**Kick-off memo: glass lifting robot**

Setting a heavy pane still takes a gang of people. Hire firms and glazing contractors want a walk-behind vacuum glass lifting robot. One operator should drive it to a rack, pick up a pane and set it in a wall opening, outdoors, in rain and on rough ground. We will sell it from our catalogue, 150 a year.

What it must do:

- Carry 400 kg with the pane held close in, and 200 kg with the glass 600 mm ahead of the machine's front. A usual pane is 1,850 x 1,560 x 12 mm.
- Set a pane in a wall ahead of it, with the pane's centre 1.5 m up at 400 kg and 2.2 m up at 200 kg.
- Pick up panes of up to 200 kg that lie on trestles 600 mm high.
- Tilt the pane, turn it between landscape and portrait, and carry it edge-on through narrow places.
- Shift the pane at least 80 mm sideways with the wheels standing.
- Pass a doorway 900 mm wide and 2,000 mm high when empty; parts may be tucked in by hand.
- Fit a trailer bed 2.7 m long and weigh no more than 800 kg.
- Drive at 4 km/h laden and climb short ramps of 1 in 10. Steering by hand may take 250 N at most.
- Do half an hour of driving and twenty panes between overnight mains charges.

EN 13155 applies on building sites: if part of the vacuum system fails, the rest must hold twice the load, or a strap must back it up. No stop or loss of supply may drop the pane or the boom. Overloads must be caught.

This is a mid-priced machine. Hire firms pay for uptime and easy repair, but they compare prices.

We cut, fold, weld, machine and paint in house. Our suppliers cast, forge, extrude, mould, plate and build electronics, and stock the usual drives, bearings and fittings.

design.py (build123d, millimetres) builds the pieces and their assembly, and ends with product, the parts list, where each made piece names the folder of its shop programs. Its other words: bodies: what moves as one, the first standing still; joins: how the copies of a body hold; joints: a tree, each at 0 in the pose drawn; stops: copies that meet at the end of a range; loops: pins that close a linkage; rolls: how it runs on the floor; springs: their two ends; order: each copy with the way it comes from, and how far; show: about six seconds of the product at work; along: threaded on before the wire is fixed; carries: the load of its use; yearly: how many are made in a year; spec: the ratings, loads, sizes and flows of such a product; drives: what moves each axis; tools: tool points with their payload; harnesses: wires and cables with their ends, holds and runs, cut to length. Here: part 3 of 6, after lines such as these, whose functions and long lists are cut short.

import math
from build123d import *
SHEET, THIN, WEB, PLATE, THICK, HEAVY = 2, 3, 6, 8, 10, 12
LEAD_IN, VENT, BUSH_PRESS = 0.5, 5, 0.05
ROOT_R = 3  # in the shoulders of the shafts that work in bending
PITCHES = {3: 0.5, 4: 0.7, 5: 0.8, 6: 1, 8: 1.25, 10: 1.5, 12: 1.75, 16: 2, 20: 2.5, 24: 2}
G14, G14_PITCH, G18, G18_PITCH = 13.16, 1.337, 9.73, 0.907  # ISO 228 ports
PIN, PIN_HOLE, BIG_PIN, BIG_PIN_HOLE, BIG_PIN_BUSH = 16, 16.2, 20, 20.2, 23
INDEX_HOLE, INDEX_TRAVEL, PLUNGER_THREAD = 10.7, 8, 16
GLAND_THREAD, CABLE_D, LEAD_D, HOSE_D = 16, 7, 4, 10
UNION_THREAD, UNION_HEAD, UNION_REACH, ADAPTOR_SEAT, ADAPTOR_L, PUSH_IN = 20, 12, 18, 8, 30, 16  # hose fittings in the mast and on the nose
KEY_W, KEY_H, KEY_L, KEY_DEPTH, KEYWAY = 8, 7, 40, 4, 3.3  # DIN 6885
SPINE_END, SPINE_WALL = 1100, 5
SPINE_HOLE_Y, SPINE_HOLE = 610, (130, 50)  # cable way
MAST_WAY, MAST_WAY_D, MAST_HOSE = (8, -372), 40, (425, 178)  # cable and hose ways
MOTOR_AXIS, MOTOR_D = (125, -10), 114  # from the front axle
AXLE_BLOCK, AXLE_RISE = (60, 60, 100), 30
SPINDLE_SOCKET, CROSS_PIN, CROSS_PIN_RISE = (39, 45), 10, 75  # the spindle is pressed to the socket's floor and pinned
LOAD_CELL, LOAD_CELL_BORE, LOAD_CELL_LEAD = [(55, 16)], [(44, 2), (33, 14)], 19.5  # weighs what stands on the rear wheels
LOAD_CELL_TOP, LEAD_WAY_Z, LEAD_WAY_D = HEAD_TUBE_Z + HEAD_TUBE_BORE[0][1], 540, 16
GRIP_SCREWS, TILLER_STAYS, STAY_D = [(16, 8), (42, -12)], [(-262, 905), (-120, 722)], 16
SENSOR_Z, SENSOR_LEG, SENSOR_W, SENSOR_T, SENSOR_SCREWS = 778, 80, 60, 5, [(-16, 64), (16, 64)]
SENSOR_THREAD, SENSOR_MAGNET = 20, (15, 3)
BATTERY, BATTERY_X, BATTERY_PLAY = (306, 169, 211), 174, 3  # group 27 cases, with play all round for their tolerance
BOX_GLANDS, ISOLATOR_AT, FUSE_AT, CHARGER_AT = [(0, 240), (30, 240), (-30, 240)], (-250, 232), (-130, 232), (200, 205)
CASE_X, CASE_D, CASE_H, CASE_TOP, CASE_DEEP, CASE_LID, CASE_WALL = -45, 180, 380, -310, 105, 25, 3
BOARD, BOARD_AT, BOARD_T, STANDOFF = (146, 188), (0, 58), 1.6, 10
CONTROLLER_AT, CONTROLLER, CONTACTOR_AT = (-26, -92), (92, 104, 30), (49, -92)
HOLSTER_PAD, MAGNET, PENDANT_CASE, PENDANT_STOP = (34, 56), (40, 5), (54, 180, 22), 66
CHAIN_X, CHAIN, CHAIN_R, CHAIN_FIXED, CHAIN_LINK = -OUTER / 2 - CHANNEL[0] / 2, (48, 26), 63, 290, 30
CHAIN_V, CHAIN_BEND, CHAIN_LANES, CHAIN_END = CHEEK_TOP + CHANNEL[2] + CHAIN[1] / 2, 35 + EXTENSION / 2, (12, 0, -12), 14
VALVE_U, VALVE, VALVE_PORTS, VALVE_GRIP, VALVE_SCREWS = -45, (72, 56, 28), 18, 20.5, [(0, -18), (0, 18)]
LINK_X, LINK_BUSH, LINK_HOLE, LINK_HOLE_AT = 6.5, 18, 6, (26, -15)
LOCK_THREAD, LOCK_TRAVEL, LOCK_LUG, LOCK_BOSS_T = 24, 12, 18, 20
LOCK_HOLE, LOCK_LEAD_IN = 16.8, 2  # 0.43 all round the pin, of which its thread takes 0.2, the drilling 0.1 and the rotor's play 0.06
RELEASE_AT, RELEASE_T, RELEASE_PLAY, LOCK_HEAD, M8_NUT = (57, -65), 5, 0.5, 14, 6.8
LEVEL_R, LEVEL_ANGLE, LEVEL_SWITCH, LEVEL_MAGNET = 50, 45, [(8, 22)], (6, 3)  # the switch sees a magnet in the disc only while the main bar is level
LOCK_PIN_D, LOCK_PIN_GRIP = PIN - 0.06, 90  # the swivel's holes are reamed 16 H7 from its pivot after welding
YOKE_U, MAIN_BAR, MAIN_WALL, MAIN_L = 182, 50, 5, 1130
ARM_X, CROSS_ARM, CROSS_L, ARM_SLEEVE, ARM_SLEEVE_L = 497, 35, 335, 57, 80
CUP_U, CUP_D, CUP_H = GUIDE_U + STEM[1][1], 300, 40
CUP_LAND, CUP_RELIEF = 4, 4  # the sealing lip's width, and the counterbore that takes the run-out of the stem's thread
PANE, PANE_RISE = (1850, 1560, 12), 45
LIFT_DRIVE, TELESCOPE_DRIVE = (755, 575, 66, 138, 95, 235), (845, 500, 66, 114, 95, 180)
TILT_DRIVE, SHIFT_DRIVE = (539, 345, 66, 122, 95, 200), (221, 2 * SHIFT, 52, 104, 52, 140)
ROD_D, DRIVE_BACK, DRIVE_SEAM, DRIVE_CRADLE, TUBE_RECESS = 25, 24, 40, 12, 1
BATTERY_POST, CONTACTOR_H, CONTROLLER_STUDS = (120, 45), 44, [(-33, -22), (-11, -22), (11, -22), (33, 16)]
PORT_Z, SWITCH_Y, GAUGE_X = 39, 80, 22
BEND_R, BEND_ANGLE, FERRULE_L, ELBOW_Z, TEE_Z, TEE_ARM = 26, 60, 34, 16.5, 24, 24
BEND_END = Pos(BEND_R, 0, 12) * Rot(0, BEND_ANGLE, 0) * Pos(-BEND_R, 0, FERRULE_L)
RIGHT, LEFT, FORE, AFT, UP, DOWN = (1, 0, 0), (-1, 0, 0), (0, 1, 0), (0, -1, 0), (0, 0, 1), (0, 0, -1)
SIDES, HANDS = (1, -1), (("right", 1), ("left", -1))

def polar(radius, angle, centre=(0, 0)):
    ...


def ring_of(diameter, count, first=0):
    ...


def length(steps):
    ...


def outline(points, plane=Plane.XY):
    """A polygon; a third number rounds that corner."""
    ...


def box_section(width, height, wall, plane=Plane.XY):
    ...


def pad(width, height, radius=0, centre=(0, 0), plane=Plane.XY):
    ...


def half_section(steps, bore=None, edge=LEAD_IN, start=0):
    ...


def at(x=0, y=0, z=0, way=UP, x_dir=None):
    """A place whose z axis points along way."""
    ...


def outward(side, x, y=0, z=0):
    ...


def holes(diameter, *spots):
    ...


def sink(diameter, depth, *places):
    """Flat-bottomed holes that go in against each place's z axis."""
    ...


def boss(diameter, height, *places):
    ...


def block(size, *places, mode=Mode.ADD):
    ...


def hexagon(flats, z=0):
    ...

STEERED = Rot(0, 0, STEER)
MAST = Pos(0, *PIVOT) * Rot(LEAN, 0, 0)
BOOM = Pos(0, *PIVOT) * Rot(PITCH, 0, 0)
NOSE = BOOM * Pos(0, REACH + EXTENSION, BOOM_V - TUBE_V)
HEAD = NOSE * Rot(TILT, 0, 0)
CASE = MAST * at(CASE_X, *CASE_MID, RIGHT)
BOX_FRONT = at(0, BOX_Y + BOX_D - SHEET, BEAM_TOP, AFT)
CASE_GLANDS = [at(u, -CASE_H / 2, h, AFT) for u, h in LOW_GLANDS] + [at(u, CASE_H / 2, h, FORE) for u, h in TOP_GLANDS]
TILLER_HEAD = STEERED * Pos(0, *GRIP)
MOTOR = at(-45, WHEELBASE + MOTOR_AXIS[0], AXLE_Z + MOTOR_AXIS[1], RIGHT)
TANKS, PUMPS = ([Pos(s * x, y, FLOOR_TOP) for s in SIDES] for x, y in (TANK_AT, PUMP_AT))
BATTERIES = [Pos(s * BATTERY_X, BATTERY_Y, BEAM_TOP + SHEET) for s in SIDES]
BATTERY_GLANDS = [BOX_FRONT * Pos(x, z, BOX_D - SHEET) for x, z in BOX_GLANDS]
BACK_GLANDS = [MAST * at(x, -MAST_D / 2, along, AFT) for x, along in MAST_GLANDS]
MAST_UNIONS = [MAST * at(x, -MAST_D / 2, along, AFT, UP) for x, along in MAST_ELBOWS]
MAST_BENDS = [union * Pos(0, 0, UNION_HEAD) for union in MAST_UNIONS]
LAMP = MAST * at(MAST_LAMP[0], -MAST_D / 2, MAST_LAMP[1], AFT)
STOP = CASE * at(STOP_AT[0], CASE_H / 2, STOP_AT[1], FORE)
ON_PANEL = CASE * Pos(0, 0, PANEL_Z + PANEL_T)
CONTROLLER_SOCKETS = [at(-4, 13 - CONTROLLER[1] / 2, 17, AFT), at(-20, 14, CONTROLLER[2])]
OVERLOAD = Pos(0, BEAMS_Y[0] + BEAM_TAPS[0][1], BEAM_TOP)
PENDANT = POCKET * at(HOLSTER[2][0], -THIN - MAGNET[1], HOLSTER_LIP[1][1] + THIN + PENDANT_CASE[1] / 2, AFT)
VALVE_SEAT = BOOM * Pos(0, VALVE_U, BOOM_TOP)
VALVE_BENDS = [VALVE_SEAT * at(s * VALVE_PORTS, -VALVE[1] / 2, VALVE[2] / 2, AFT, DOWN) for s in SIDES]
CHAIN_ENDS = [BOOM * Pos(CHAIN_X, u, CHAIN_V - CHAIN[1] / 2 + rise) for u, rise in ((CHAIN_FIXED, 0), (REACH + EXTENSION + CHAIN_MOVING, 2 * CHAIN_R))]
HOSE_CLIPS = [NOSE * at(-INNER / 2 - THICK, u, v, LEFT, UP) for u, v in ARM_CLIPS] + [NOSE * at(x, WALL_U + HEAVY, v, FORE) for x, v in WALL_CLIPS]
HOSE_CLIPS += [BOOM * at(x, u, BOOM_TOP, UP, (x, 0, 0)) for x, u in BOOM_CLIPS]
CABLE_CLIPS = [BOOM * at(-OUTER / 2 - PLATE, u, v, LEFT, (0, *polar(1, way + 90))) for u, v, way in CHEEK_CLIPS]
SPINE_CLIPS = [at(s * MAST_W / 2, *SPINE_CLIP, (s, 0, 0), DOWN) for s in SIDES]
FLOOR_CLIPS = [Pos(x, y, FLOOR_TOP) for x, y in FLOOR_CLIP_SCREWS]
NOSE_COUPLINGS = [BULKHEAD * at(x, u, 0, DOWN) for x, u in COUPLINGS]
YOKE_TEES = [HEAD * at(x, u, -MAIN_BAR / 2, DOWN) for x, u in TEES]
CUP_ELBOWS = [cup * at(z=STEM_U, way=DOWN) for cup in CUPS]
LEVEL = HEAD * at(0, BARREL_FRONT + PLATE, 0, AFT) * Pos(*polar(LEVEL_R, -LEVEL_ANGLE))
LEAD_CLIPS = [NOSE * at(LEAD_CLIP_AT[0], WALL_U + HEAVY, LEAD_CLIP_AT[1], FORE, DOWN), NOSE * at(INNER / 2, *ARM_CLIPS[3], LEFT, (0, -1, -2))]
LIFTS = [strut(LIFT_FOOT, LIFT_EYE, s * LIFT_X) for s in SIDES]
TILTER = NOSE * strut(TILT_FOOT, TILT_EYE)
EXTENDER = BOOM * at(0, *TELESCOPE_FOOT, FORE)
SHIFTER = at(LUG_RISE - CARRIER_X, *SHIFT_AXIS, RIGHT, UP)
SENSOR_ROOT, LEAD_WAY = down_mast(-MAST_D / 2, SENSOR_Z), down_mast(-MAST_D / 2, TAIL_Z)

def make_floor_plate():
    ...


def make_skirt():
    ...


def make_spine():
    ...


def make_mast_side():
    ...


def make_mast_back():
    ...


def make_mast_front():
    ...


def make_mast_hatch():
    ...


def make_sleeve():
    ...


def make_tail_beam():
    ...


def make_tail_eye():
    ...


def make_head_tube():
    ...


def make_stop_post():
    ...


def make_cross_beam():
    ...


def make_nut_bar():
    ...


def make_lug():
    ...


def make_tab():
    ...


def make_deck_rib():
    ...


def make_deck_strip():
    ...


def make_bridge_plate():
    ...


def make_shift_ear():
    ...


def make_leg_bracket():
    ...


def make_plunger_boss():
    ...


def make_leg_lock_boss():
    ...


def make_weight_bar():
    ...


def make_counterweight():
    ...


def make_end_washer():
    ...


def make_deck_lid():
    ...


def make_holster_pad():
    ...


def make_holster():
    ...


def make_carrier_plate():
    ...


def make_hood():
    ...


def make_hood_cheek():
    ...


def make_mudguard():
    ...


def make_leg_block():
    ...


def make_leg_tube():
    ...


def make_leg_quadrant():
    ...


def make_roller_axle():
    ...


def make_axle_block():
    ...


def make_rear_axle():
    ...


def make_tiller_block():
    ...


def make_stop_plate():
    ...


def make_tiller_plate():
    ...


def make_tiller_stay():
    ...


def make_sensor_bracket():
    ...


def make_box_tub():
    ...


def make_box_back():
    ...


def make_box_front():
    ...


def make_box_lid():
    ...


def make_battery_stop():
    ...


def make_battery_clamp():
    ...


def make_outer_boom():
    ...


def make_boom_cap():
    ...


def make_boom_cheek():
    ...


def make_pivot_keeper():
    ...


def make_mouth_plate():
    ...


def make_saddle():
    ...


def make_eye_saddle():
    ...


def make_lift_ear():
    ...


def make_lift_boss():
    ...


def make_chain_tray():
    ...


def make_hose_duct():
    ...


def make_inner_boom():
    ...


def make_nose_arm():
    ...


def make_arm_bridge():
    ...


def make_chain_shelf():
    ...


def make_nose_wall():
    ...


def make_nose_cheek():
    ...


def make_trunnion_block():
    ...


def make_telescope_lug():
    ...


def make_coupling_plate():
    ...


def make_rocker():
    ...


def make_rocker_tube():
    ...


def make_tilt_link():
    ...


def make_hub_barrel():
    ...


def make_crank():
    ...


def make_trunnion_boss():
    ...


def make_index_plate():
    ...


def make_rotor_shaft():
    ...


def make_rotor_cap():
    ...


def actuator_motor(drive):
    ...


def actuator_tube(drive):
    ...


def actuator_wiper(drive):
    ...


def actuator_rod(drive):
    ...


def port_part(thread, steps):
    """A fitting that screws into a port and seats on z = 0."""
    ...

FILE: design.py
def make_cup_seal():
    with BuildPart() as part:
        revolve(outline([(86, 20), (86, 12), (120, 14, 8), (127, 26, 6), (CUP_D / 2, CUP_H - 3), (CUP_D / 2, CUP_H), (CUP_D / 2 - CUP_LAND, CUP_H), (116, 30), (30, 30), (30, 20)], Plane.XZ))
        boss(30, CUP_H - 30, *[(x, y, 30) for x, y in ring_of(104, 6) + ring_of(186, 12)])  # studs bear on the glass and carry the shear
    return part.part


def make_glass_pane():
    with BuildPart() as part:
        block(PANE)
    return part.part


# ================================================================ standard parts
def hex_screw(size, reach):
    flats, head = {8: (13, 5.3), 10: (16, 6.4), 12: (18, 7.5)}[size]
    with BuildPart() as part:
        extrude(hexagon(flats), head)
        boss(size, reach, at(way=DOWN))
    return part.part

def cap_screw(size, reach):
    head, key = {3: (5.5, 2.5), 4: (7, 3), 5: (8.5, 4), 6: (10, 5), 8: (13, 6)}[size]
    with BuildPart() as part:
        boss(head, size)
        boss(size, reach, at(way=DOWN))
        extrude(hexagon(key, size), -0.55 * size, mode=Mode.SUBTRACT)
    return part.part


def button_screw(size, reach):
    head, high, key = {4: (7.6, 2.2, 2.5), 5: (9.5, 2.75, 3), 6: (10.5, 3.3, 4), 8: (14, 4.4, 5), 10: (17.5, 5.5, 6)}[size]
    with BuildPart() as part:
        revolve(outline([(0, -reach), (size / 2, -reach), (size / 2, 0), (head / 2, 0), (head / 2, high, 0.8 * high), (0, high)], Plane.XZ))
        extrude(hexagon(key, high), -0.6 * high, mode=Mode.SUBTRACT)
    return part.part


def shoulder_screw(size, reach):
    """ISO 7379, with the shoulder's end on z = 0."""
    thread, tail, head, high, key = {16: (12, 18, 24, 10, 8), 20: (16, 22, 30, 14, 10)}[size]
    with BuildPart() as part:
        boss(thread, tail, at(way=DOWN))
        boss(size - 0.03, reach)
        revolve(half_section([(head, high)], edge=0.8, start=reach))
        extrude(hexagon(key, reach + high), -0.65 * high, mode=Mode.SUBTRACT)
    return part.part


def nut(size, flats, high, collar=0):
    with BuildPart() as part:
        extrude(hexagon(flats), high)
        if collar:
            boss(0.92 * flats, high + collar)
        holes(size, (0, 0))
    return part.part


def ring(bore, outside, width):
    with BuildPart() as part:
        boss(outside, width)
        holes(bore, (0, 0))
    return part.part


def flanged_bush(bore, outside, overall, flange, mouth=0):
    wall = (outside - bore) / 2
    with BuildPart() as part:
        boss(flange, wall)
        boss(outside + BUSH_PRESS, overall - wall, at(way=DOWN))
        holes(bore + 0.04, (0, 0))
        if mouth:  # the bend of the wrapped strip
            fillet(part.edges().group_by(Axis.Z)[-1].sort_by(SortBy.RADIUS)[0], mouth)
    return part.part


def make_taper_cup():
    with BuildPart() as part:
        revolve(outline([(22.5, 0), (27.5, 0, 1), (27.5, 13), (26, 13)], Plane.XZ))
    return part.part


def make_taper_cone():
    with BuildPart() as part:
        revolve(outline([(15, 0), (19, 0), (22.7, 1), (25.95, 13), (21, 17), (15, 17, 1)], Plane.XZ))
    return part.part


def make_steering_seal():
    with BuildPart() as part:
        revolve(outline([(20, 0), (27.55, 0), (27.55, 7), (25.5, 7), (25.5, 2), (22, 2), (22, 5), (20, 5)], Plane.XZ))
    return part.part


def make_tiller_key():
    with BuildPart() as part:
        with BuildSketch():
            SlotOverall(KEY_L, KEY_W)
        extrude(amount=KEY_H)
    return part.part


def make_battery_rod():
    with BuildPart() as part:
        boss(8, 250, at(way=DOWN))
    return part.part


def make_plunger_body():
    with BuildPart() as part:
        extrude(hexagon(19), 8)
        boss(PLUNGER_THREAD, 26, at(way=DOWN))
        holes(6.1, (0, 0))
        sink(10.05, 12 + INDEX_TRAVEL, at(z=-26, way=DOWN))
    return part.part


def make_plunger_pin():
    with BuildPart() as part:
        revolve(outline([(0, -34), (4.4, -34), (4.98, -33), (4.98, -14), (3, -14), (3, 8), (9, 8), (8, 24), (15.5, 28, 2), (15.5, 37, 5), (0, 37)], Plane.XZ))
    return part.part


def make_rotor_plunger_body():
    with BuildPart() as part:
        extrude(hexagon(27), LOCK_HEAD)
        boss(LOCK_THREAD, LOCK_BOSS_T + PLATE, at(way=DOWN))
        holes(8.1, (0, 0))
        sink(PIN, 24 + LOCK_TRAVEL, at(z=-LOCK_BOSS_T - PLATE, way=DOWN))
    return part.part


def make_rotor_plunger_pin():
    with BuildPart() as part:
        revolve(half_section([(LOCK_PIN_D, 24 + LOCK_TRAVEL)], edge=LOCK_LEAD_IN, start=-LOCK_BOSS_T - PLATE - LOCK_TRAVEL))
        boss(8, 40, (0, 0, -6))
    return part.part


def make_spring_pin():
    with BuildPart() as part:
        revolve(half_section([(CROSS_PIN, AXLE_BLOCK[1])], [(6, AXLE_BLOCK[1])]))
        block((CROSS_PIN, 1, AXLE_BLOCK[1]), (CROSS_PIN / 2, 0), mode=Mode.SUBTRACT)
    return part.part


def star_knob(across, size, reach):
    with BuildPart() as part:
        boss(across, 0.34 * across, (0, 0, 0.34 * across))
        fillet(part.edges().filter_by(GeomType.CIRCLE), 0.08 * across)
        holes(0.26 * across, *ring_of(1.08 * across, 7))
        boss(0.36 * across, 0.34 * across)
        boss(size, reach, at(way=DOWN))
    return part.part


def tube_plug(size, wall):
    with BuildPart() as part:
        extrude(pad(size, size, 1.5 * wall), 5)
        extrude(box_section(size - 2 * wall, size - 2 * wall, 2), -15)
    return part.part


def make_cable_gland():
    with BuildPart() as part:
        extrude(hexagon(19), 5.5)
        revolve(half_section([(18, 18)], edge=2.5, start=5))
        boss(GLAND_THREAD, 8, at(way=DOWN))
        holes(CABLE_D + 0.7, (0, 0))
    return part.part


def p_clip(size):
    """The screw stands at the origin; the line runs along y."""
    with BuildPart() as part:
        boss(size + 4, 12, at(-clip_reach(size), -6, size / 2 + 2, FORE))
        block((clip_reach(size) + 6, 12, 2), (3 - clip_reach(size) / 2, 0))
        holes(size, at(-clip_reach(size), 0, size / 2 + 2, FORE))
        holes(5.3, (0, 0))
    return part.part


def clip_reach(size):
    return size / 2 + 8.5


def make_hub_bearing_outer():
    with BuildPart() as part:
        revolve(outline([(22, 0), (26, 0, 0.5), (26, 15, 0.5), (22, 15), (22, 14.3), (16.9, 14.3), (16.9, 0.7), (22, 0.7)], Plane.XZ))
    return part.part


def make_standoff():
    with BuildPart() as part:
        extrude(hexagon(5.5), STANDOFF)
        boss(3, 5, at(way=DOWN))
        sink(3, 7, (0, 0, STANDOFF))
    return part.part


def make_swivel_lock_pin():
    with BuildPart() as part:
        revolve(half_section([(LOCK_PIN_D, LOCK_PIN_GRIP + 14), (24, 8), (14, 10), (6, 4)], edge=1.5, start=-LOCK_PIN_GRIP - 14))
        with Locations(at(z=27, way=FORE)):
            Torus(13, 2.5)
    return part.part


def grommet(size, wall):
    """Lines a round or oval hole in a wall that lies under z = 0."""
    with BuildPart() as part:
        for more, z, height, mode in ((0, -wall, wall, Mode.ADD), (4, 0, 2, Mode.ADD), (4, -wall - 2, 2, Mode.ADD), (-6, -wall - 2, wall + 4, Mode.SUBTRACT)):
            with BuildSketch(Plane.XY.offset(z)):
                SlotOverall(size[0] + more, size[1] + more) if size[0] > size[1] else Circle((size[1] + more) / 2)
            extrude(amount=height, mode=mode)
    return part.part


def make_sensor_magnet():
    with BuildPart() as part:
        boss(*SENSOR_MAGNET)
    return part.part


def make_level_magnet():
    with BuildPart() as part:
        boss(*LEVEL_MAGNET)
    return part.part


def make_pendant_magnet():
    with BuildPart() as part:
        boss(*MAGNET)
    return part.part


def make_lift_actuator_motor():
    return actuator_motor(LIFT_DRIVE)


def make_lift_actuator_tube():
    return actuator_tube(LIFT_DRIVE)


def make_lift_actuator_rod():
    return actuator_rod(LIFT_DRIVE)


def make_lift_actuator_wiper():
    return actuator_wiper(LIFT_DRIVE)


def make_telescope_actuator_motor():
    return actuator_motor(TELESCOPE_DRIVE)


def make_telescope_actuator_tube():
    return actuator_tube(TELESCOPE_DRIVE)


def make_telescope_actuator_rod():
    return actuator_rod(TELESCOPE_DRIVE)


def make_telescope_actuator_wiper():
    return actuator_wiper(TELESCOPE_DRIVE)


def make_tilt_actuator_motor():
    return actuator_motor(TILT_DRIVE)


def make_tilt_actuator_tube():
    return actuator_tube(TILT_DRIVE)


def make_tilt_actuator_rod():
    return actuator_rod(TILT_DRIVE)


def make_tilt_actuator_wiper():
    return actuator_wiper(TILT_DRIVE)


def make_shift_actuator_motor():
    return actuator_motor(SHIFT_DRIVE)


def make_shift_actuator_tube():
    return actuator_tube(SHIFT_DRIVE)


def make_shift_actuator_rod():
    return actuator_rod(SHIFT_DRIVE)


def make_shift_actuator_wiper():
    return actuator_wiper(SHIFT_DRIVE)


def make_check_valve():
    return port_part(G14, [(19, 18), (16, 12)])


def make_vacuum_filter():
    return port_part(G14, [(28, 26), (16, 10)])


def make_vacuum_switch():
    return port_part(G18, [(17, 8), (24, 24)])


def make_port_plug():
    return port_part(G18, [(14, 3)])


def make_vacuum_gauge():
    return port_part(G18, [(14, 5), (40, 18)])


def make_bolt_m8x25():
    return hex_screw(8, 25)


def make_bolt_m10x20():
    return hex_screw(10, 20)


def make_bolt_m10x25():
    return hex_screw(10, 25)


def make_bolt_m10x110():
    return hex_screw(10, 110)


def make_bolt_m12x16():
    return hex_screw(12, 16)


def make_cap_screw_m3x6():
    return cap_screw(3, 6)


def make_cap_screw_m4x8():
    return cap_screw(4, 8)


def make_cap_screw_m4x10():
    return cap_screw(4, 10)


def make_cap_screw_m4x30():
    return cap_screw(4, 30)


def make_cap_screw_m5x25():
    return cap_screw(5, 25)


def make_cap_screw_m6x12():
    return cap_screw(6, 12)


def make_cap_screw_m6x30():
    return cap_screw(6, 30)


def make_cap_screw_m8x20():
    return cap_screw(8, 20)


def make_cap_screw_m8x60():
    return cap_screw(8, 60)


def make_screw_m4x8():
    return button_screw(4, 8)


def make_screw_m5x8():
    return button_screw(5, 8)


def make_screw_m5x12():
    return button_screw(5, 12)


def make_screw_m6x10():
    return button_screw(6, 10)


def make_screw_m6x12():
    return button_screw(6, 12)


def make_screw_m8x16():
    return button_screw(8, 16)


def make_screw_m10x20():
    return button_screw(10, 20)


def make_pin_16x35():
    return shoulder_screw(16, 35)


def make_pin_16x45():
    return shoulder_screw(16, 45)


def make_pin_16x50():
    return shoulder_screw(16, 50)


def make_pin_16x90():
    return shoulder_screw(16, 90)


def make_pin_16x110():
    return shoulder_screw(16, 110)


def make_pin_20x80():
    return shoulder_screw(20, 80)


def make_pin_20x90():
    return shoulder_screw(20, 90)


def make_lock_nut_m10():
    return nut(10, 16, 8.4, 3)


def make_lock_nut_m12():
    return nut(12, 18, 10.8, 3.6)


def make_lock_nut_m16():
    return nut(16, 24, 14.8, 4.8)


def make_lock_nut_m20():
    return nut(20, 30, 18, 6)


def make_nut_m8():
    return nut(8, 13, M8_NUT)


def make_weld_nut():
    return nut(10, 17, 8)


def make_washer_m5():
    return ring(5.3, 10, 1)


def make_washer_m12():
    return ring(13, 24, 2.5)


def make_washer_m16():
    return ring(17, 30, 4)


def make_shim_ring():
    return ring(PIN + 0.1, 22, 1)


def make_washer_m20():
    return ring(21, 37, 3)


def make_large_washer():
    return ring(10.5, 30, 2.5)


def make_bush_20x11():
    return flanged_bush(20, 23, 11.5, 30)


def make_bush_20x21():
    return flanged_bush(20, 23, 21.5, 30)


def make_bush_30x26():
    return flanged_bush(30, 34, 26, 42)


def make_bush_45x26():
    return flanged_bush(45, 50, 26, 58, mouth=ROOT_R + 1)


def make_link_bush():
    return ring(PIN + 0.04, LINK_BUSH + BUSH_PRESS, THICK)


def make_hub_bearing_inner():
    return ring(25, 33.6, 15)


def make_arm_knob():
    return star_knob(50, 10, 60)


def make_holder_knob():
    return star_knob(50, 10, 50)


def make_lid_knob():
    return star_knob(32, 6, 12)


def make_bar_plug():
    return tube_plug(MAIN_BAR, MAIN_WALL)


def make_arm_plug():
    return tube_plug(CROSS_ARM, THIN)


def make_gland_nut():
    return nut(GLAND_THREAD, 22, 5)


def make_hose_clip():
    return p_clip(HOSE_D)


def make_cable_clip():
    return p_clip(CABLE_D)


def make_lead_clip():
    return p_clip(LEAD_D)


def make_hose_grommet():
    return grommet((MAST_WAY_D, MAST_WAY_D), WEB)


def make_enclosure_grommet():
    return grommet((MAST_WAY_D, MAST_WAY_D), WEB + CASE_WALL)


def make_spine_grommet():
    return grommet(SPINE_HOLE, SPINE_WALL)


# ================================================================ words for the product
S355, S235, ORANGE, RED, ZINC = "structural steel S355", "mild steel S235", "#f26a0c paint", "#b80f24 paint", "zinc steel"
LINED = "mild steel strip with sintered bronze and PTFE lining"
WHEEL = "pneumatic wheel 16 x 6.50-8, 10 ply, 600 kg, steel rim with 4 holes on 100"
TRANSAXLE = "transaxle gear motor 24 V 50 A, 1200 W input, gearbox 40:1 with differential and spring brake, 1200 kg"
LIFT_UNIT = "electric linear actuator 24 V 10 A, 12000 N, 11 mm/s, stroke 575, self-locking by a load brake, end switches, Hall pulses, geared 10-turn potentiometer"
TELESCOPE_UNIT = "electric linear actuator 24 V 10 A, 7000 N, 15 mm/s, stroke 500, self-locking by a load brake, end switches, geared 10-turn potentiometer"
TILT_UNIT = "electric linear actuator 24 V 10 A, 18000 N, 7 mm/s, stroke 345, self-locking by a load brake, end switches, geared 10-turn potentiometer, M8 input for an outside switch"
SHIFT_UNIT = "electric linear actuator 24 V 5 A, 4000 N, 8 mm/s, stroke 100, self-locking by a load brake, end switches"
TILLER_UNIT = "tiller head 24 V with butterfly throttle, speed switch and belly switch"
VALVE_UNIT = "twin 3/2 hand slide valve for vacuum, G1/4, with safety catch and a reed contact that closes at release"
# The lip seals on 292: 5 kN a cup at the pumps' -75 kPa. At friction 0.5 an upright rated pane has a margin of 2.5 on both circuits, and of 1.2 on one while the alarm sounds.
CUP_UNIT = "vacuum suction pad 300 mm for glass, M16, slips at 250 kg in shear at -75 kPa"
TAPER_BEARING = "taper roller bearing 32006, 30 x 55 x 17"
PLUNGER = "index plunger M16x1.5, pin 10, travel 8, no rest position"
ROTOR_PLUNGER = "index plunger M24x2 without knob, M8 stem, hardened pin 16, travel 12, spring 12 to 25 N"
PENDANT_UNIT = "control pendant, 10 two-step buttons, RS-485, emergency stop with 2 NC contacts on their own cores, 24 V, magnetic back"
CHAIN_UNIT = "energy chain 40 x 20 inside, radius 63, with end brackets and strain relief"
PAYLOAD = 400
LOCK_PIN_TRAVEL = LOCK_PIN_GRIP + 6  # frees both knuckle plates; 8 more and the pin is out


def spot(frame, x=0, y=0, z=0):
    return list((frame * Pos(x, y, z)).position)


def toward(frame, way=UP):
    return list((frame * Pos(*way)).position - frame.position)


def made(folder, material, finish, **more):
    return {"folder": folder, "material": material, "finish": finish, **more}


def bought(name, material=None, finish=None, grams=None, **more):
    return {"bought": name, **({"material": material, "finish": finish, "grams": grams} if material else {}), **more}


def threads(size, depth, *places, pitch=None, male=False):
    return [{"male": male, "d": size, "pitch": pitch or PITCHES[size], "from": spot(place), "to": spot(place, z=-depth)} for place in places]


def copies(name, first, last):
    return [f"{name}-{k}" for k in range(first, last + 1)]


def joined(how, copy, *others):
    return [[copy, other, how] for other in others]


def put(names, way, travel=400, path=None):
    return {"put": names, "path": path} if path else {"put": names, "from": way, "travel": travel}


def joint(name, kind, on, moves, place, way, span=None, **more):
    return {"name": name, "type": kind, "on": on, "moves": moves, "at": spot(place), "axis": toward(place, way), **({"range": span} if span else {}), **more}


# ================================================================ wiring and hoses
# Rails
#   B+       24 V: two 12 V 100 Ah batteries in series, then isolator and 100 A main fuse, on 16 mm2 silicone cable; the charger feeds 10 A in ahead of the isolator
#   DRIVE    B+ behind the contactor, so a stop cuts every motor: traction controller (50 A, 120 A for 30 s) and the board's five bridges (J1, J20; 45 A, each fused)
#   HOLD_R   24 V, own 10 A fuse ahead of the main fuse (J18): right pump and the alarm, which a 9 V cell sounds if this rail fails
#   HOLD_L   24 V, likewise: left pump, and a fuse each for PENDANT, TILLER and CONTROL; +5V, 1 A from CONTROL: processor and position sensors
#   SAFE     PENDANT behind the relays of two tested stop channels, each through the buttons of pendant (J13) and enclosure (J12): contactor coil (J11), lowering, tilting, drawing in
#   PERMIT   SAFE behind the overload switch (J10) and the load chart's relay: controller (J9), raising, pushing the telescope out, side shift
# Loads and sensors, each with the harness of its name
#   traction motor 50 A and its spring brake 1 A: traction controller     lift 2 x 10 A with Hall pulses and potentiometers: J2, J3     side shift 5 A: J4
#   telescope 10 A with its potentiometer: J5     tilt 10 A with its potentiometer and the level switch: J6, through the energy chain     pumps 2 x 2.5 A with their vacuum switches: J7, J8
#   pendant, by RS-485: J13     tiller head, whose belly pad also halts every actuator: J14     steering sensor: J15     alarm: J16
#   cup vacuum, from both gauges and the hand valve: J19     axle load cell: J22
# Load limit: the board works out the pane's mass from the lift force and the three potentiometers, and trips at 110% of the chart in every pose.
#   The rear wheels carry 3.5 kN empty and 1.6 at the least within the chart; the axle load cell trips under 1.2, so also when ballast is missing.
# Vacuum: two circuits, each pump, check valve, reservoir with the pump's switch, filter, hand valve, gauge with the alarm's contact, chain, coupling, tee and two diagonal cups.
#   At the alarm's -70 kPa one circuit alone holds twice 235 kg; on a building site a heavier pane takes a safety strap round the main bar (EN 13155).
def end(copy, by, place, way=UP, **more):
    return {"on": copy, "by": by, "at": spot(place), "out": toward(place, way), **more}


def lug(copy, size, place, angle, **more):
    return end(copy, f"ring M{size}", place, (*polar(1, angle), 0), row=toward(place), fitted_in_place=True, **more)


def header(ref):
    return {"board": "Control board-1", "ref": ref, "fitted_in_place": True, "keyed": "coding keys"}


def post(ref):
    return {"board": "Control board-1", "ref": ref, "by": "ring M5", "out": toward(CASE, AFT), "row": toward(CASE), "fitted_in_place": True}


def hold(copy, place, way=UP, how="by"):
    return {how: copy, "at": spot(place), "along": toward(place, way)}


def gland_hold(number):
    glands = BACK_GLANDS + [CASE * gland for gland in CASE_GLANDS] + BATTERY_GLANDS
    return hold(f"Cable gland-{number}", glands[number - 1] * Pos(0, 0, 8))


def clip_hold(kind, number):
    clips, size = {"Hose": (HOSE_CLIPS, HOSE_D), "Cable": (SPINE_CLIPS + FLOOR_CLIPS + CABLE_CLIPS, CABLE_D), "Lead": (LEAD_CLIPS, LEAD_D)}[kind]
    return hold(f"{kind} clip-{number}", clips[number - 1] * Pos(-clip_reach(size), 0, size / 2 + 2), FORE)


def chain_hold(number, lane):
    return hold(f"Chain bracket-{number}", CHAIN_ENDS[number - 1] * Pos(CHAIN_LANES[lane], CHAIN_END / 2, CHAIN[1] / 2), AFT)


def fork(place, way):
    return {"at": spot(place), "along": toward(place, way)}


def led(frame, *points):
    return [spot(frame, *point) for point in points]


def harness(name, after, *runs, **content):
    """Names the ends a to e and the holds h1, h2 in the order in which the runs reach them."""
    ends, holds = [], []

    def named(stop):
        if not isinstance(stop, dict):
            return stop
        known = holds if "along" in stop and stop.get("by") != "strip" else ends
        known += [stop] * (stop not in known)
        return f"h{holds.index(stop) + 1}" if known is holds else "abcde"[ends.index(stop)]

    runs = [run if isinstance(run, dict) else {"via": run} for run in runs]
    runs = [{**run, "via": [named(stop) for stop in run["via"]]} for run in runs]
    return {"name": name, "after": after, "ends": dict(zip("abcde", ends)), "holds": {f"h{k}": h for k, h in enumerate(holds, 1)}, "runs": runs, **content}


def heavy(net, colour, amps=95):
    return [[net, "a.1", "b.1", f"16 mm2 silicone {colour}", amps]]


def cable(kind, *cores, d=CABLE_D):
    """Cores (net, colour, amps) join like pins."""
    return [{"kind": kind, "d": d, "from": "a", "to": "b", "cores": [[net, str(pin), str(pin), colour, amps] for pin, (net, colour, amps) in enumerate(cores, 1)]}]


def motor_cable(name, amps):
    return cable("2x1.5 PUR chain cable", (f"{name}_A", "brown", amps), (f"{name}_B", "blue", amps))


def hybrid_cable(name, *signals):
    sensor = [("+5V", "red 0.25 mm2", 0.02), *[(net, f"{colour} 0.25 mm2", 0.01) for net, colour in zip(signals, ("yellow", "green"))], ("GND", "black 0.25 mm2", 0.02)]
    return cable(f"2x1.5 + {len(sensor)}x0.25 PUR hybrid chain cable", (f"{name}_A", "brown", 10), *sensor, (f"{name}_B", "blue", 10))


def control_cable(kind, *nets, d=CABLE_D):
    return cable(kind, *[(net, colour, 0.2) for net, colour in zip(nets, ("brown", "blue", "black", "white", "grey", "pink", "red", "violet"))], d=d)


def pump_wires(side):
    return [[f"PUMP_{side}_24V", "a.1", "b.1", "1 mm2 red", 2.5], [f"PUMP_{side}_LOW", "a.2", "b.2", "1 mm2 black", 2.5],
            [f"PUMP_{side}_VACUUM", "a.3", "c.1", "0.75 mm2 white", 0.01], ["GND", "a.4", "c.2", "0.75 mm2 blue", 0.01]]


def pump_branches(number):
    side, tank, pump = SIDES[number - 1], TANKS[number - 1], PUMPS[number - 1]
    split_at = fork(tank * Pos(side * 8, 125, 66), (side, 0, 0))
    return [[clip_hold("Cable", number), PUMP_LEADS[0], *led(tank, (-side * 40, 85, 66)), split_at],
            [split_at, PUMP_LEADS[1], *led(tank, (side * 45, 105, 68), (side * 45, 0, 66), (side * 55, -85, 55)), end(f"Vacuum pump-{number}", "solder", pump * Pos(0, -52, 44), AFT, pitch=6)],
            [split_at, PUMP_LEADS[2], *led(tank, (side * 52, 125, 55)), end(f"Vacuum switch-{number}", "screw", tank * Pos(side * 56, SWITCH_Y + 12, PORT_Z), FORE, pitch=5)]]


def gauge_end(number):
    return end(f"Vacuum gauge-{number}", "lead", VALVE_SEAT * Pos(SIDES[number - 1] * GAUGE_X, -20, VALVE[2] + 13), AFT)


def hose(colour):
    return [{"kind": f"{colour} PU hose 10x7", "d": HOSE_D, "from": "a", "to": "b"}]


def bend_end(number):
    return end(f"Hose bend-{number}", "fitting", (MAST_BENDS + VALVE_BENDS)[number - 1] * BEND_END)


def valve_end(side):
    return end("Vacuum valve-1", "fitting", VALVE_SEAT * Pos(side * VALVE_PORTS, 40, VALVE[2] / 2), FORE)


def union_end(number):
    return end(f"Mast union-{number}", "fitting", MAST_UNIONS[number - 1] * Pos(0, 0, PUSH_IN - UNION_REACH), DOWN)


def adaptor_end(number):
    return end(f"Hose adaptor-{number}", "fitting", NOSE_COUPLINGS[number - 1] * Pos(0, 0, PUSH_IN - ADAPTOR_SEAT - ADAPTOR_L), DOWN)


def coupling_end(number):
    return end(f"Hose coupling-{number}", "fitting", NOSE_COUPLINGS[number - 1] * Pos(0, 0, 42))


def tee_end(number, side=0):
    return end(f"Hose tee-{number}", "fitting", YOKE_TEES[number - 1] * (outward(side, TEE_ARM, 0, TEE_Z) if side else at(z=TEE_Z + TEE_ARM)))


def cup_end(number):
    return end(f"Cup elbow-{number}", "fitting", CUP_ELBOWS[number - 1] * Pos(27, 0, ELBOW_Z), RIGHT)


def pump_hose(number, colour):
    tank, pump = TANKS[number - 1], PUMPS[number - 1]
    run = [end(f"Vacuum pump-{number}", "fitting", pump * Pos(0, 64, PORT_Z), FORE), PUMP_HOSE, *led(pump, (0, 150, PORT_Z), (-SIDES[number - 1] * 42, 195, PORT_Z))]
    return harness(f"Pump hose {colour}", "Hose bend-1", run + [end(f"Check valve-{number}", "fitting", tank * Pos(0, 128, PORT_Z), FORE)], cables=hose(colour))


PUMP_LEADS, PUMP_HOSE, CHAIN_RUN = (155, 290, 90), 230, 877
POSTS = [battery * Pos(s * BATTERY_POST[0], BATTERY_POST[1], BATTERY[2] + 4) for battery in BATTERIES for s in SIDES]  # from the right: minus, plus, minus, plus
FUSE_STUDS = [BOX_FRONT * Pos(*FUSE_AT) * Pos(s * 25, 0, 20) for s in SIDES]
ISOLATOR_STUDS = [BOX_FRONT * Pos(*ISOLATOR_AT) * Pos(s * 16, 0, 22) for s in SIDES]
CHARGER, DRIVER, CONTACTOR = BOX_FRONT * Pos(*CHARGER_AT), ON_PANEL * Pos(*CONTROLLER_AT), ON_PANEL * Pos(*CONTACTOR_AT)
DRIVER_STUDS = [DRIVER * Pos(u, v, CONTROLLER[2]) for u, v in CONTROLLER_STUDS]  # M1, M2, minus, plus
CONTACTS = [CONTACTOR * Pos(0, s * 16, CONTACTOR_H) for s in SIDES]
STACKED, GAUGE_BOOT = Pos(0, 0, 3), {"by": "strip", "body": "boom", **fork(BOOM * Pos(-56, -92, 185), (1, -1, 6))}
VALVE_CONTACT = end("Vacuum valve-1", "lead", VALVE_SEAT * Pos(0, -VALVE[1] / 2, VALVE[2] - 4), AFT)
WIRED, BOXED = "Cap screw M4x8-1", "Gland nut-19"  # the panel is in its enclosure, the batteries are in their box

HARNESSES = [
    harness("Battery plus", "@battery box", [lug("Battery-2", 8, POSTS[3], 130, after=BOXED), 75, [-310, 1003, 482], lug("Isolator-1", 8, ISOLATOR_STUDS[1], 185)], wires=heavy("B+", "red")),
    harness("Battery link", BOXED, [lug("Battery-2", 8, POSTS[2], 0), 88, lug("Battery-1", 8, POSTS[1], 180)], wires=heavy("12V", "black")),
    harness("Fuse link", "@battery box", [lug("Isolator-1", 8, ISOLATOR_STUDS[0], 0), 58, lug("Main fuse-1", 8, FUSE_STUDS[1], 180)], wires=heavy("B+", "red")),
    harness("Charger plus", "@battery box", [end("Charger-1", "lead", CHARGER * Pos(-100, 40, 28), LEFT), 385, [0, 1012, 510], [-120, 1012, 516], [-235, 1019, 514], lug("Isolator-1", 8, ISOLATOR_STUDS[1] * STACKED, 70)],
            wires=[["B+", "a.1", "b.1", "2.5 mm2 flex red", 10]]),
    harness("Charger minus", BOXED, [end("Charger-1", "lead", CHARGER * Pos(100, 30, 18), RIGHT), 75, [320, 1005, 484], lug("Battery-1", 8, POSTS[0] * STACKED, 50)],
            wires=[["GND", "a.1", "b.1", "2.5 mm2 flex black", 10]]),
    harness("Supply plus", BOXED, [
        lug("Main fuse-1", 8, FUSE_STUDS[0], 0), 260, [-30, 995, 488], [0, 920, 494], gland_hold(19), 395, [0, 740, 470], [0, 660, 400], [5, 595, 385], gland_hold(8), 83,
        lug("Contactor-1", 6, CONTACTS[1], -80)], wires=heavy("B+", "red")),
    harness("Supply minus", BOXED, [
        lug("Battery-1", 8, POSTS[0], 200), 337, [160, 925, 484], [58, 905, 494], gland_hold(20), 490, [28, 740, 460], [26, 650, 360], [24, 560, 340], gland_hold(6), 79,
        lug("Traction controller-1", 6, DRIVER_STUDS[2], -75)], wires=heavy("GND", "black")),
    harness("Vacuum supply", BOXED, [
        end("Main fuse-1", "screw", BOX_FRONT * Pos(*FUSE_AT) * Pos(44, 20, 12), RIGHT, pitch=7), 245, [-38, 995, 503], [-30, 920, 498], gland_hold(21), 505, [-32, 740, 470], [-38, 640, 385], [-36, 510, 350], gland_hold(14), 235,
        *led(CASE, (-79, -125, 31), (-79, -85, 58), (-68, -52, 82)), header("J18")], cables=cable("2x1.5 PUR cable", ("HOLD_R", "brown", 3), ("HOLD_L", "black", 4))),
    harness("Contactor link", WIRED, [lug("Contactor-1", 6, CONTACTS[0], 90), 72, *led(CASE, (29, -43, 50)), lug("Traction controller-1", 6, DRIVER_STUDS[3], 85)], wires=heavy("DRIVE", "red", 50)),
    harness("Board plus", WIRED, [lug("Contactor-1", 6, CONTACTS[0] * STACKED, 165), 125, *led(CASE, (3, -42, 62), (-2, -6, 40)), post("J1")], wires=heavy("DRIVE", "red", 45)),
    harness("Board minus", WIRED, [lug("Traction controller-1", 6, DRIVER_STUDS[2] * STACKED, 90), 112, *led(CASE, (-16, -55, 48)), post("J20")], wires=heavy("GND", "black", 52)),
    harness("Contactor coil", WIRED, [header("J11"), 60, *led(CASE, (60, -36, 55)), end("Contactor-1", "screw", CONTACTOR * Pos(14, 30, 24), FORE, pitch=6)],
            wires=[["SAFE", "a.1", "b.1", "0.5 mm2 red", 0.3], ["MAIN_COIL", "a.2", "b.2", "0.5 mm2 blue", 0.3]]),
    harness("Controller signals", WIRED, [header("J9"), 80, *led(CASE, (-41, -50, 66)), end("Traction controller-1", "Mini-Fit 2x2", DRIVER * CONTROLLER_SOCKETS[1])],
            wires=[[net, f"a.{pin}", f"b.{pin}", f"0.5 mm2 {colour}", 0.2] for pin, (net, colour) in enumerate((("PERMIT", "red"), ("THROTTLE", "black"), ("BELLY", "white"), ("SLOW_COIL", "grey")), 1)]),
    harness("Stop button", WIRED, [header("J12"), 95, *led(CASE, (20, 152, 72)), end("Stop contacts-1", "screw", STOP * Pos(15, 0, -32), RIGHT, pitch=7)],
            wires=[[net, f"a.{pin}", f"b.{pin}", f"0.5 mm2 {colour}", 0.01] for pin, (net, colour) in enumerate((("LOOP_A", "red"), ("RETURN_A", "orange"), ("LOOP_B", "blue"), ("RETURN_B", "violet")), 1)]),
    harness("Traction M1", WIRED, [
        lug("Traction controller-1", 6, DRIVER_STUDS[0], -90), 77, gland_hold(4), 865, [0, 480, 310], [-6, 580, 205], [-10, 680, 146], [-12, 1060, 144], clip_hold("Cable", 4), 320,
        [-13, 1225, 195], [-5, 1300, 250], lug("Traction motor-1", 6, MOTOR * at(-16, MOTOR_D / 2 + 2, 60, FORE), 180)], wires=heavy("M1", "black", 50)),
    harness("Traction M2", WIRED, [
        lug("Traction controller-1", 6, DRIVER_STUDS[1], -85), 77, gland_hold(5), 850, [12, 505, 315], [10, 595, 205], [10, 690, 146], [12, 1060, 144], clip_hold("Cable", 5), 370,
        [22, 1225, 195], [45, 1300, 250], [62, 1390, 256], lug("Traction motor-1", 6, MOTOR * at(16, MOTOR_D / 2 + 2, 60, FORE), -125)], wires=heavy("M2", "black", 50)),
    harness("Brake", WIRED, [
        end("Traction controller-1", "Mini-Fit 2x1", DRIVER * CONTROLLER_SOCKETS[0], fitted_in_place=True), 57, gland_hold(3), 830, [-14, 510, 318], [2, 620, 212], [20, 740, 176], [22, 960, 172], [27, 1085, 150], clip_hold("Cable", 6), 340,
        [60, 1225, 195], [100, 1295, 250], [135, 1350, 258], end("Traction motor-1", "lead", MOTOR * Pos(*polar(48, 135), 199), (-1, 1, 0))],
            cables=cable("2x1 PUR chain cable", ("BRAKE+", "brown", 1), ("BRAKE-", "blue", 1))),
    harness("Side shift", WIRED, [
        header("J4"), 235, *led(CASE, (-60, -45, 90)), gland_hold(9), 875, [20, 462, 310], [-12, 562, 205], [-22, 680, 174], [-22, 960, 172], [-27, 1085, 150], clip_hold("Cable", 3), 385,
        [-34, 1215, 190], [-5, 1235, 290], [35, 1245, 350], [10, 1245, 396], end("Shift actuator motor-1", "lead", SHIFTER * Pos(0, 58, SHIFT_DRIVE[5]))], cables=motor_cable("SHIFT", 5)),
    harness("Right lift", WIRED, [header("J2"), 235, *led(CASE, (20, -45, 92)), gland_hold(12), 280, [60, 560, 335], end("Lift actuator motor-1", "lead", LIFTS[0] * Pos(0, 105, 50), FORE)], cables=hybrid_cable("LIFT_R", "HALL_R", "LIFT_R_AT")),
    harness("Left lift", WIRED, [header("J3"), 235, *led(CASE, (53, -45, 92)), gland_hold(13), 330, [30, 565, 370], [-40, 580, 315], end("Lift actuator motor-2", "lead", LIFTS[1] * Pos(0, 105, 50), FORE)], cables=hybrid_cable("LIFT_L", "HALL_L", "LIFT_L_AT")),
    harness("Overload switch", WIRED, [header("J10"), 205, *led(CASE, (33, -55, 78), (33, -110, 76)), gland_hold(7), 410, [10, 560, 325], [2, 660, 272], end("Overload switch-1", "lead", OVERLOAD * Pos(0, -13, 16), AFT)],
            cables=control_cable("4x0.75 PUR cable", "SAFE", "GND", "UNDER_MAX", "LOAD")),
    harness("Right pump", WIRED, {"via": [header("J7"), 235, *led(CASE, (-30, -45, 88)), gland_hold(10), 355, [48, 505, 300], [50, 585, 212], clip_hold("Cable", 1)], "cover": "sleeve"}, *pump_branches(1), wires=pump_wires("R")),
    harness("Left pump", WIRED, {"via": [header("J8"), 235, *led(CASE, (-7, -45, 88)), gland_hold(11), 370, [30, 520, 335], [-25, 550, 285], [-50, 595, 212], clip_hold("Cable", 2)], "cover": "sleeve"}, *pump_branches(2), wires=pump_wires("L")),
    harness("Telescope", "Hose tee-1", [
        header("J5"), 66, gland_hold(16), 392, *led(MAST, (-75, 110, -200), (-108, 55, -115)), clip_hold("Cable", 8), 150, *led(BOOM, (-48, 120, -6)),
        end("Telescope actuator motor-1", "lead", EXTENDER * Pos(-14, 50, DRIVE_BACK), DOWN)], cables=hybrid_cable("TELESCOPE", "REACH")),
    # The gland seals on the cable's round jacket; where that ends, the cores are potted in a glue-lined boot, so no water gets into it.
    harness("Cup vacuum", "Hose tee-1",
            [header("J19"), 70, gland_hold(18), 450, *led(MAST, (-70, 160, -235), (-125, 95, -130), (-110, 35, -30)), clip_hold("Cable", 10), 140, clip_hold("Cable", 11), 56, GAUGE_BOOT],
            *[{"via": [GAUGE_BOOT, run, *led(BOOM, (-40, -94, 208)), unit], "cover": "shrink"} for run, unit in ((116, gauge_end(1)), (70, gauge_end(2)), (94, VALVE_CONTACT))],
            cables=control_cable("4x0.75 round PUR chain cable", "WATCH", "GRIPPED", "VACUUM_LOW", "GND"),
            wires=[[net, start, to, f"0.75 mm2 flex {colour}", 0.01] for net, start, to, colour in (
                ("WATCH", "b.1", "c.1", "brown"), ("CUPS_R", "c.2", "d.1", "red"), ("GRIPPED", "b.2", "d.2", "blue"), ("VACUUM_LOW", "b.3", "e.1", "black"), ("GND", "b.4", "e.2", "white"))]),

    harness("Tilt", "Hose tee-1",
            [header("J6"), 66, gland_hold(15), 375, *led(MAST, (-70, 85, -200), (-85, 40, -100)), clip_hold("Cable", 7), 210, *led(BOOM, (-59, 120, 80)), clip_hold("Cable", 9), 240, *led(BOOM, (-72, 315, 112), (-82, 352, 146), (-85, 322, 178)), chain_hold(1, 2)],
            {"via": [chain_hold(1, 2), CHAIN_RUN, chain_hold(2, 2)], "chain": True},
            [chain_hold(2, 2), 170, *led(NOSE, (-84, -780, 250)), end("Tilt actuator motor-1", "lead", TILTER * Pos(TILT_DRIVE[2] / 2, 55, 60), RIGHT)], cables=hybrid_cable("TILT", "TILT_AT", "BAR_LEVEL")),
    harness("Level switch", "Hose tee-1", [
        end("Level switch-1", "lead", LEVEL * Pos(0, 0, length(LEVEL_SWITCH))), 290, *led(NOSE, (45, -40, -10), (55, -100, 60), (55, -160, 55)), clip_hold("Lead", 1),
        315, *led(NOSE, (-6, -183, 65), (-4, -196, 93), (15, -262, 103), (30, -340, 160)), clip_hold("Lead", 2),
        200, *led(TILTER, (-30, 35, 300)), end("Tilt actuator motor-1", "M8 3", TILTER * Pos(-14, 50, TILT_DRIVE[5]))],
            cables=control_cable("3x0.14 PUR chain cable", "+5V", "BAR_LEVEL", "GND", d=LEAD_D)),
    # The load cell's lead is drawn through the tail beam and up the mast with a wire before the cell goes in.
    harness("Axle load cell", WIRED, [
        header("J22"), 570, *led(CASE, (0, 88, 66), (-88, 113, 46)), *led(MAST, (4, 10, -400), (0, -40, LEAD_WAY + 5)), [0, 120, 548], [0, 32, LEAD_WAY_Z + 2],
        end("Axle load cell-1", "lead", Pos(0, LOAD_CELL_LEAD, LOAD_CELL_TOP))], cables=control_cable("3x0.25 PUR cable", "TILLER", "GND", "AXLE", d=LEAD_D)),
    harness("Tiller head", WIRED, [
        header("J14"), 312, *led(CASE, (-15, 128, 74), (-88, 128, 46)), gland_hold(1), 595, [-70, 85, 680], [-115, 0, 740], [-70, -130, 860], hold("Tiller stay-1", STEERED * Pos(0, *TILLER_STAYS[0]) * Pos(0, 8.5, 8.5), (0, -1, 1), "tie"), 120,
        end("Tiller head-1", "lead", TILLER_HEAD * Pos(0, 54, -12), FORE)], cables=control_cable("5x0.75 PUR cable", "TILLER", "GND", "THROTTLE", "BELLY", "SLOW_COIL")),
    harness("Steering sensor", WIRED, [
        header("J15"), 308, *led(CASE, (-15, 116, 76), (-88, 128, 60)), gland_hold(2), 310, [55, 90, 680], [80, 85, 760], [62, 50, 825], end("Steering sensor-1", "lead", Pos(10, 25, SENSOR_Z + 55), FORE)],
            cables=control_cable("3x1 PUR cable", "TILLER", "GND", "ANGLE")),
    harness("Alarm", WIRED, [header("J16"), 418, *led(CASE, (-10, 104, 62), (-88, 117, 53)), *led(MAST, (24, 20, -350), (16, -10, -230)), end("Alarm lamp-1", "lead", LAMP * Pos(0, 0, -30), DOWN)],
            wires=[["BACKED", "a.1", "b.1", "0.5 mm2 red", 0.05], ["ALARM_COIL", "a.2", "b.2", "0.5 mm2 blue", 0.05]]),
    harness("Pendant", "@pendant", [header("J13"), 101, gland_hold(17)],
            {"via": [gland_hold(17), 660, [80, 360, 930], [125, 335, 860], [130, 270, 740], [100, 155, 730], [85, 118, 805], end("Pendant-1", "lead", PENDANT * Pos(0, -PENDANT_CASE[1] / 2, PENDANT_CASE[2] / 2), AFT)], "cover": "grey spiral"},
            cables=control_cable("4x2x0.25 screened twisted pair grey PUR cable", "PENDANT", "GND", "BUS_A", "BUS_B", "STOP_A", "STOP_B", "LOOP_A", "LOOP_B")),
    pump_hose(1, "blue"),
    pump_hose(2, "red"),
    harness("Mast hose blue", "Spine grommet-1", [
        end("Vacuum filter-1", "fitting", TANKS[0] * Pos(0, -134, PORT_Z), AFT), 1045, [78, 455, 172], [37, 425, 180], *led(MAST, (14, 0, -860), (20, -20, -372), (18, -15, -160)),
        union_end(1)], cables=hose("blue")),
    harness("Mast hose red", "Spine grommet-1", [
        end("Vacuum filter-2", "fitting", TANKS[1] * Pos(0, -134, PORT_Z), AFT), 1045, [-78, 455, 172], [-37, 425, 180], *led(MAST, (-14, 0, -860), (-20, -20, -372), (-18, -15, -160)),
        union_end(2)], cables=hose("red")),
    harness("Pivot hose right", "Hose tee-1", [bend_end(1), 455, [18, -80, 1090], bend_end(3)], cables=hose("black")),
    harness("Pivot hose left", "Hose tee-1", [bend_end(2), 455, [-18, -80, 1090], bend_end(4)], cables=hose("black")),
    harness("Boom hose red", "Hose adaptor-1",
            [valve_end(-1), 304, *led(BOOM, (-7, 70, 181)), clip_hold("Hose", 8), 150, *led(BOOM, (-7, 336, 177), (-34, 347, 177), (-62, 336, 178), (-73, 312, 178)), chain_hold(1, 1)],
            {"via": [chain_hold(1, 1), CHAIN_RUN, chain_hold(2, 1)], "chain": True},
            [chain_hold(2, 1), 261, clip_hold("Hose", 1), 216, clip_hold("Hose", 3), 340, *led(NOSE, (-46, -230, 186), (-37, -180, 130)), clip_hold("Hose", 5), 70, adaptor_end(2)], cables=hose("red")),
    harness("Boom hose blue", "Hose adaptor-1",
            [valve_end(1), 302, clip_hold("Hose", 7), 175, *led(BOOM, (9, 345, 184), (-21, 357, 191), (-51, 345, 190), (-61, 312, 178)), chain_hold(1, 0)],
            {"via": [chain_hold(1, 0), CHAIN_RUN, chain_hold(2, 0)], "chain": True},
            [chain_hold(2, 0), 266, clip_hold("Hose", 2), 206, clip_hold("Hose", 4), 310, *led(NOSE, (-60, -230, 172), (-62, -180, 125)), clip_hold("Hose", 6), 97, adaptor_end(1)], cables=hose("blue")),
    harness("Head hose red", "Cup elbow-1", [coupling_end(2), 970, *led(NOSE, (-20, -140, -300), (20, 0, -390), (60, 170, -300)), tee_end(1)], cables=hose("red")),
    harness("Head hose blue", "Cup elbow-1", [coupling_end(1), 970, *led(NOSE, (-65, -140, -300), (-70, 10, -390), (-72, 150, -300)), tee_end(2)], cables=hose("blue")),
    harness("Cup hose upper right", "Cup elbow-1", [tee_end(2, 1), 740, *led(HEAD, (120, 168, -48), (260, 140, -30), (400, 125, 150)), cup_end(1)], cables=hose("blue")),
    harness("Cup hose lower right", "Cup elbow-1", [tee_end(1, 1), 495, *led(HEAD, (320, 150, -135)), cup_end(2)], cables=hose("red")),
    harness("Cup hose upper left", "Cup elbow-1", [tee_end(1, -1), 740, *led(HEAD, (-120, 192, -48), (-260, 150, -45), (-400, 125, 150)), cup_end(3)], cables=hose("red")),
    harness("Cup hose lower left", "Cup elbow-1", [tee_end(2, -1), 495, *led(HEAD, (-320, 140, -135)), cup_end(4)], cables=hose("blue")),
]

if __name__ == "__main__":
    piece = {
        "Floor plate": make_floor_plate(), "Deck rib": make_deck_rib(), "Nut bar": make_nut_bar(), "Leg lock boss": make_leg_lock_boss(), "Spine": make_spine(),
        "Mast side": make_mast_side(), "Mast back": make_mast_back(), "Mast front": make_mast_front(), "Sleeve": make_sleeve(), "Tail beam": make_tail_beam(),
        "Tail eye": make_tail_eye(), "Head tube": make_head_tube(), "Stop post": make_stop_post(), "Cross beam": make_cross_beam(), "Lug": make_lug(), "Tab": make_tab(),
        "Bridge plate": make_bridge_plate(), "Shift ear": make_shift_ear(), "Leg bracket": make_leg_bracket(), "Weight bar": make_weight_bar(),
        "Holster pad": make_holster_pad(), "Carrier plate": make_carrier_plate(), "Leg block": make_leg_block(), "Leg tube": make_leg_tube(),
        "Leg quadrant": make_leg_quadrant(), "Roller axle": make_roller_axle(), "Tiller block": make_tiller_block(), "Stop plate": make_stop_plate(),
        "Tiller plate": make_tiller_plate(), "Tiller stay": make_tiller_stay(), "Outer boom": make_outer_boom(), "Boom cap": make_boom_cap(),
        "Boom cheek": make_boom_cheek(), "Mouth plate": make_mouth_plate(), "Saddle": make_saddle(), "Eye saddle": make_eye_saddle(), "Lift ear": make_lift_ear(),
        "Lift boss": make_lift_boss(), "Inner boom": make_inner_boom(), "Nose arm": make_nose_arm(), "Arm bridge": make_arm_bridge(), "Chain shelf": make_chain_shelf(),
        "Nose wall": make_nose_wall(), "Nose cheek": make_nose_cheek(), "Trunnion block": make_trunnion_block(), "Telescope lug": make_telescope_lug(),
        "Coupling plate": make_coupling_plate(), "Skirt": make_skirt(), "Deck strip": make_deck_strip(), "Mast hatch": make_mast_hatch(), "Deck lid": make_deck_lid(),
        "Holster": make_holster(), "Hood": make_hood(), "Hood cheek": make_hood_cheek(), "Mudguard": make_mudguard(), "Sensor bracket": make_sensor_bracket(),
        "Box tub": make_box_tub(), "Box back": make_box_back(), "Box front": make_box_front(), "Box lid": make_box_lid(), "Chain tray": make_chain_tray(),
        "Hose duct": make_hose_duct(), "Counterweight": make_counterweight(), "Plunger boss": make_plunger_boss(), "End washer": make_end_washer(),
        "Axle block": make_axle_block(), "Rear axle": make_rear_axle(), "Pivot keeper": make_pivot_keeper(), "Battery clamp": make_battery_clamp(),
        "Battery stop": make_battery_stop(), "Rocker": make_rocker(), "Rocker tube": make_rocker_tube(), "Tilt link": make_tilt_link(), "Hub barrel": make_hub_barrel(),
        "Crank": make_crank(), "Trunnion boss": make_trunnion_boss(), "Index plate": make_index_plate(), "Rotor shaft": make_rotor_shaft(), "Rotor cap": make_rotor_cap(),
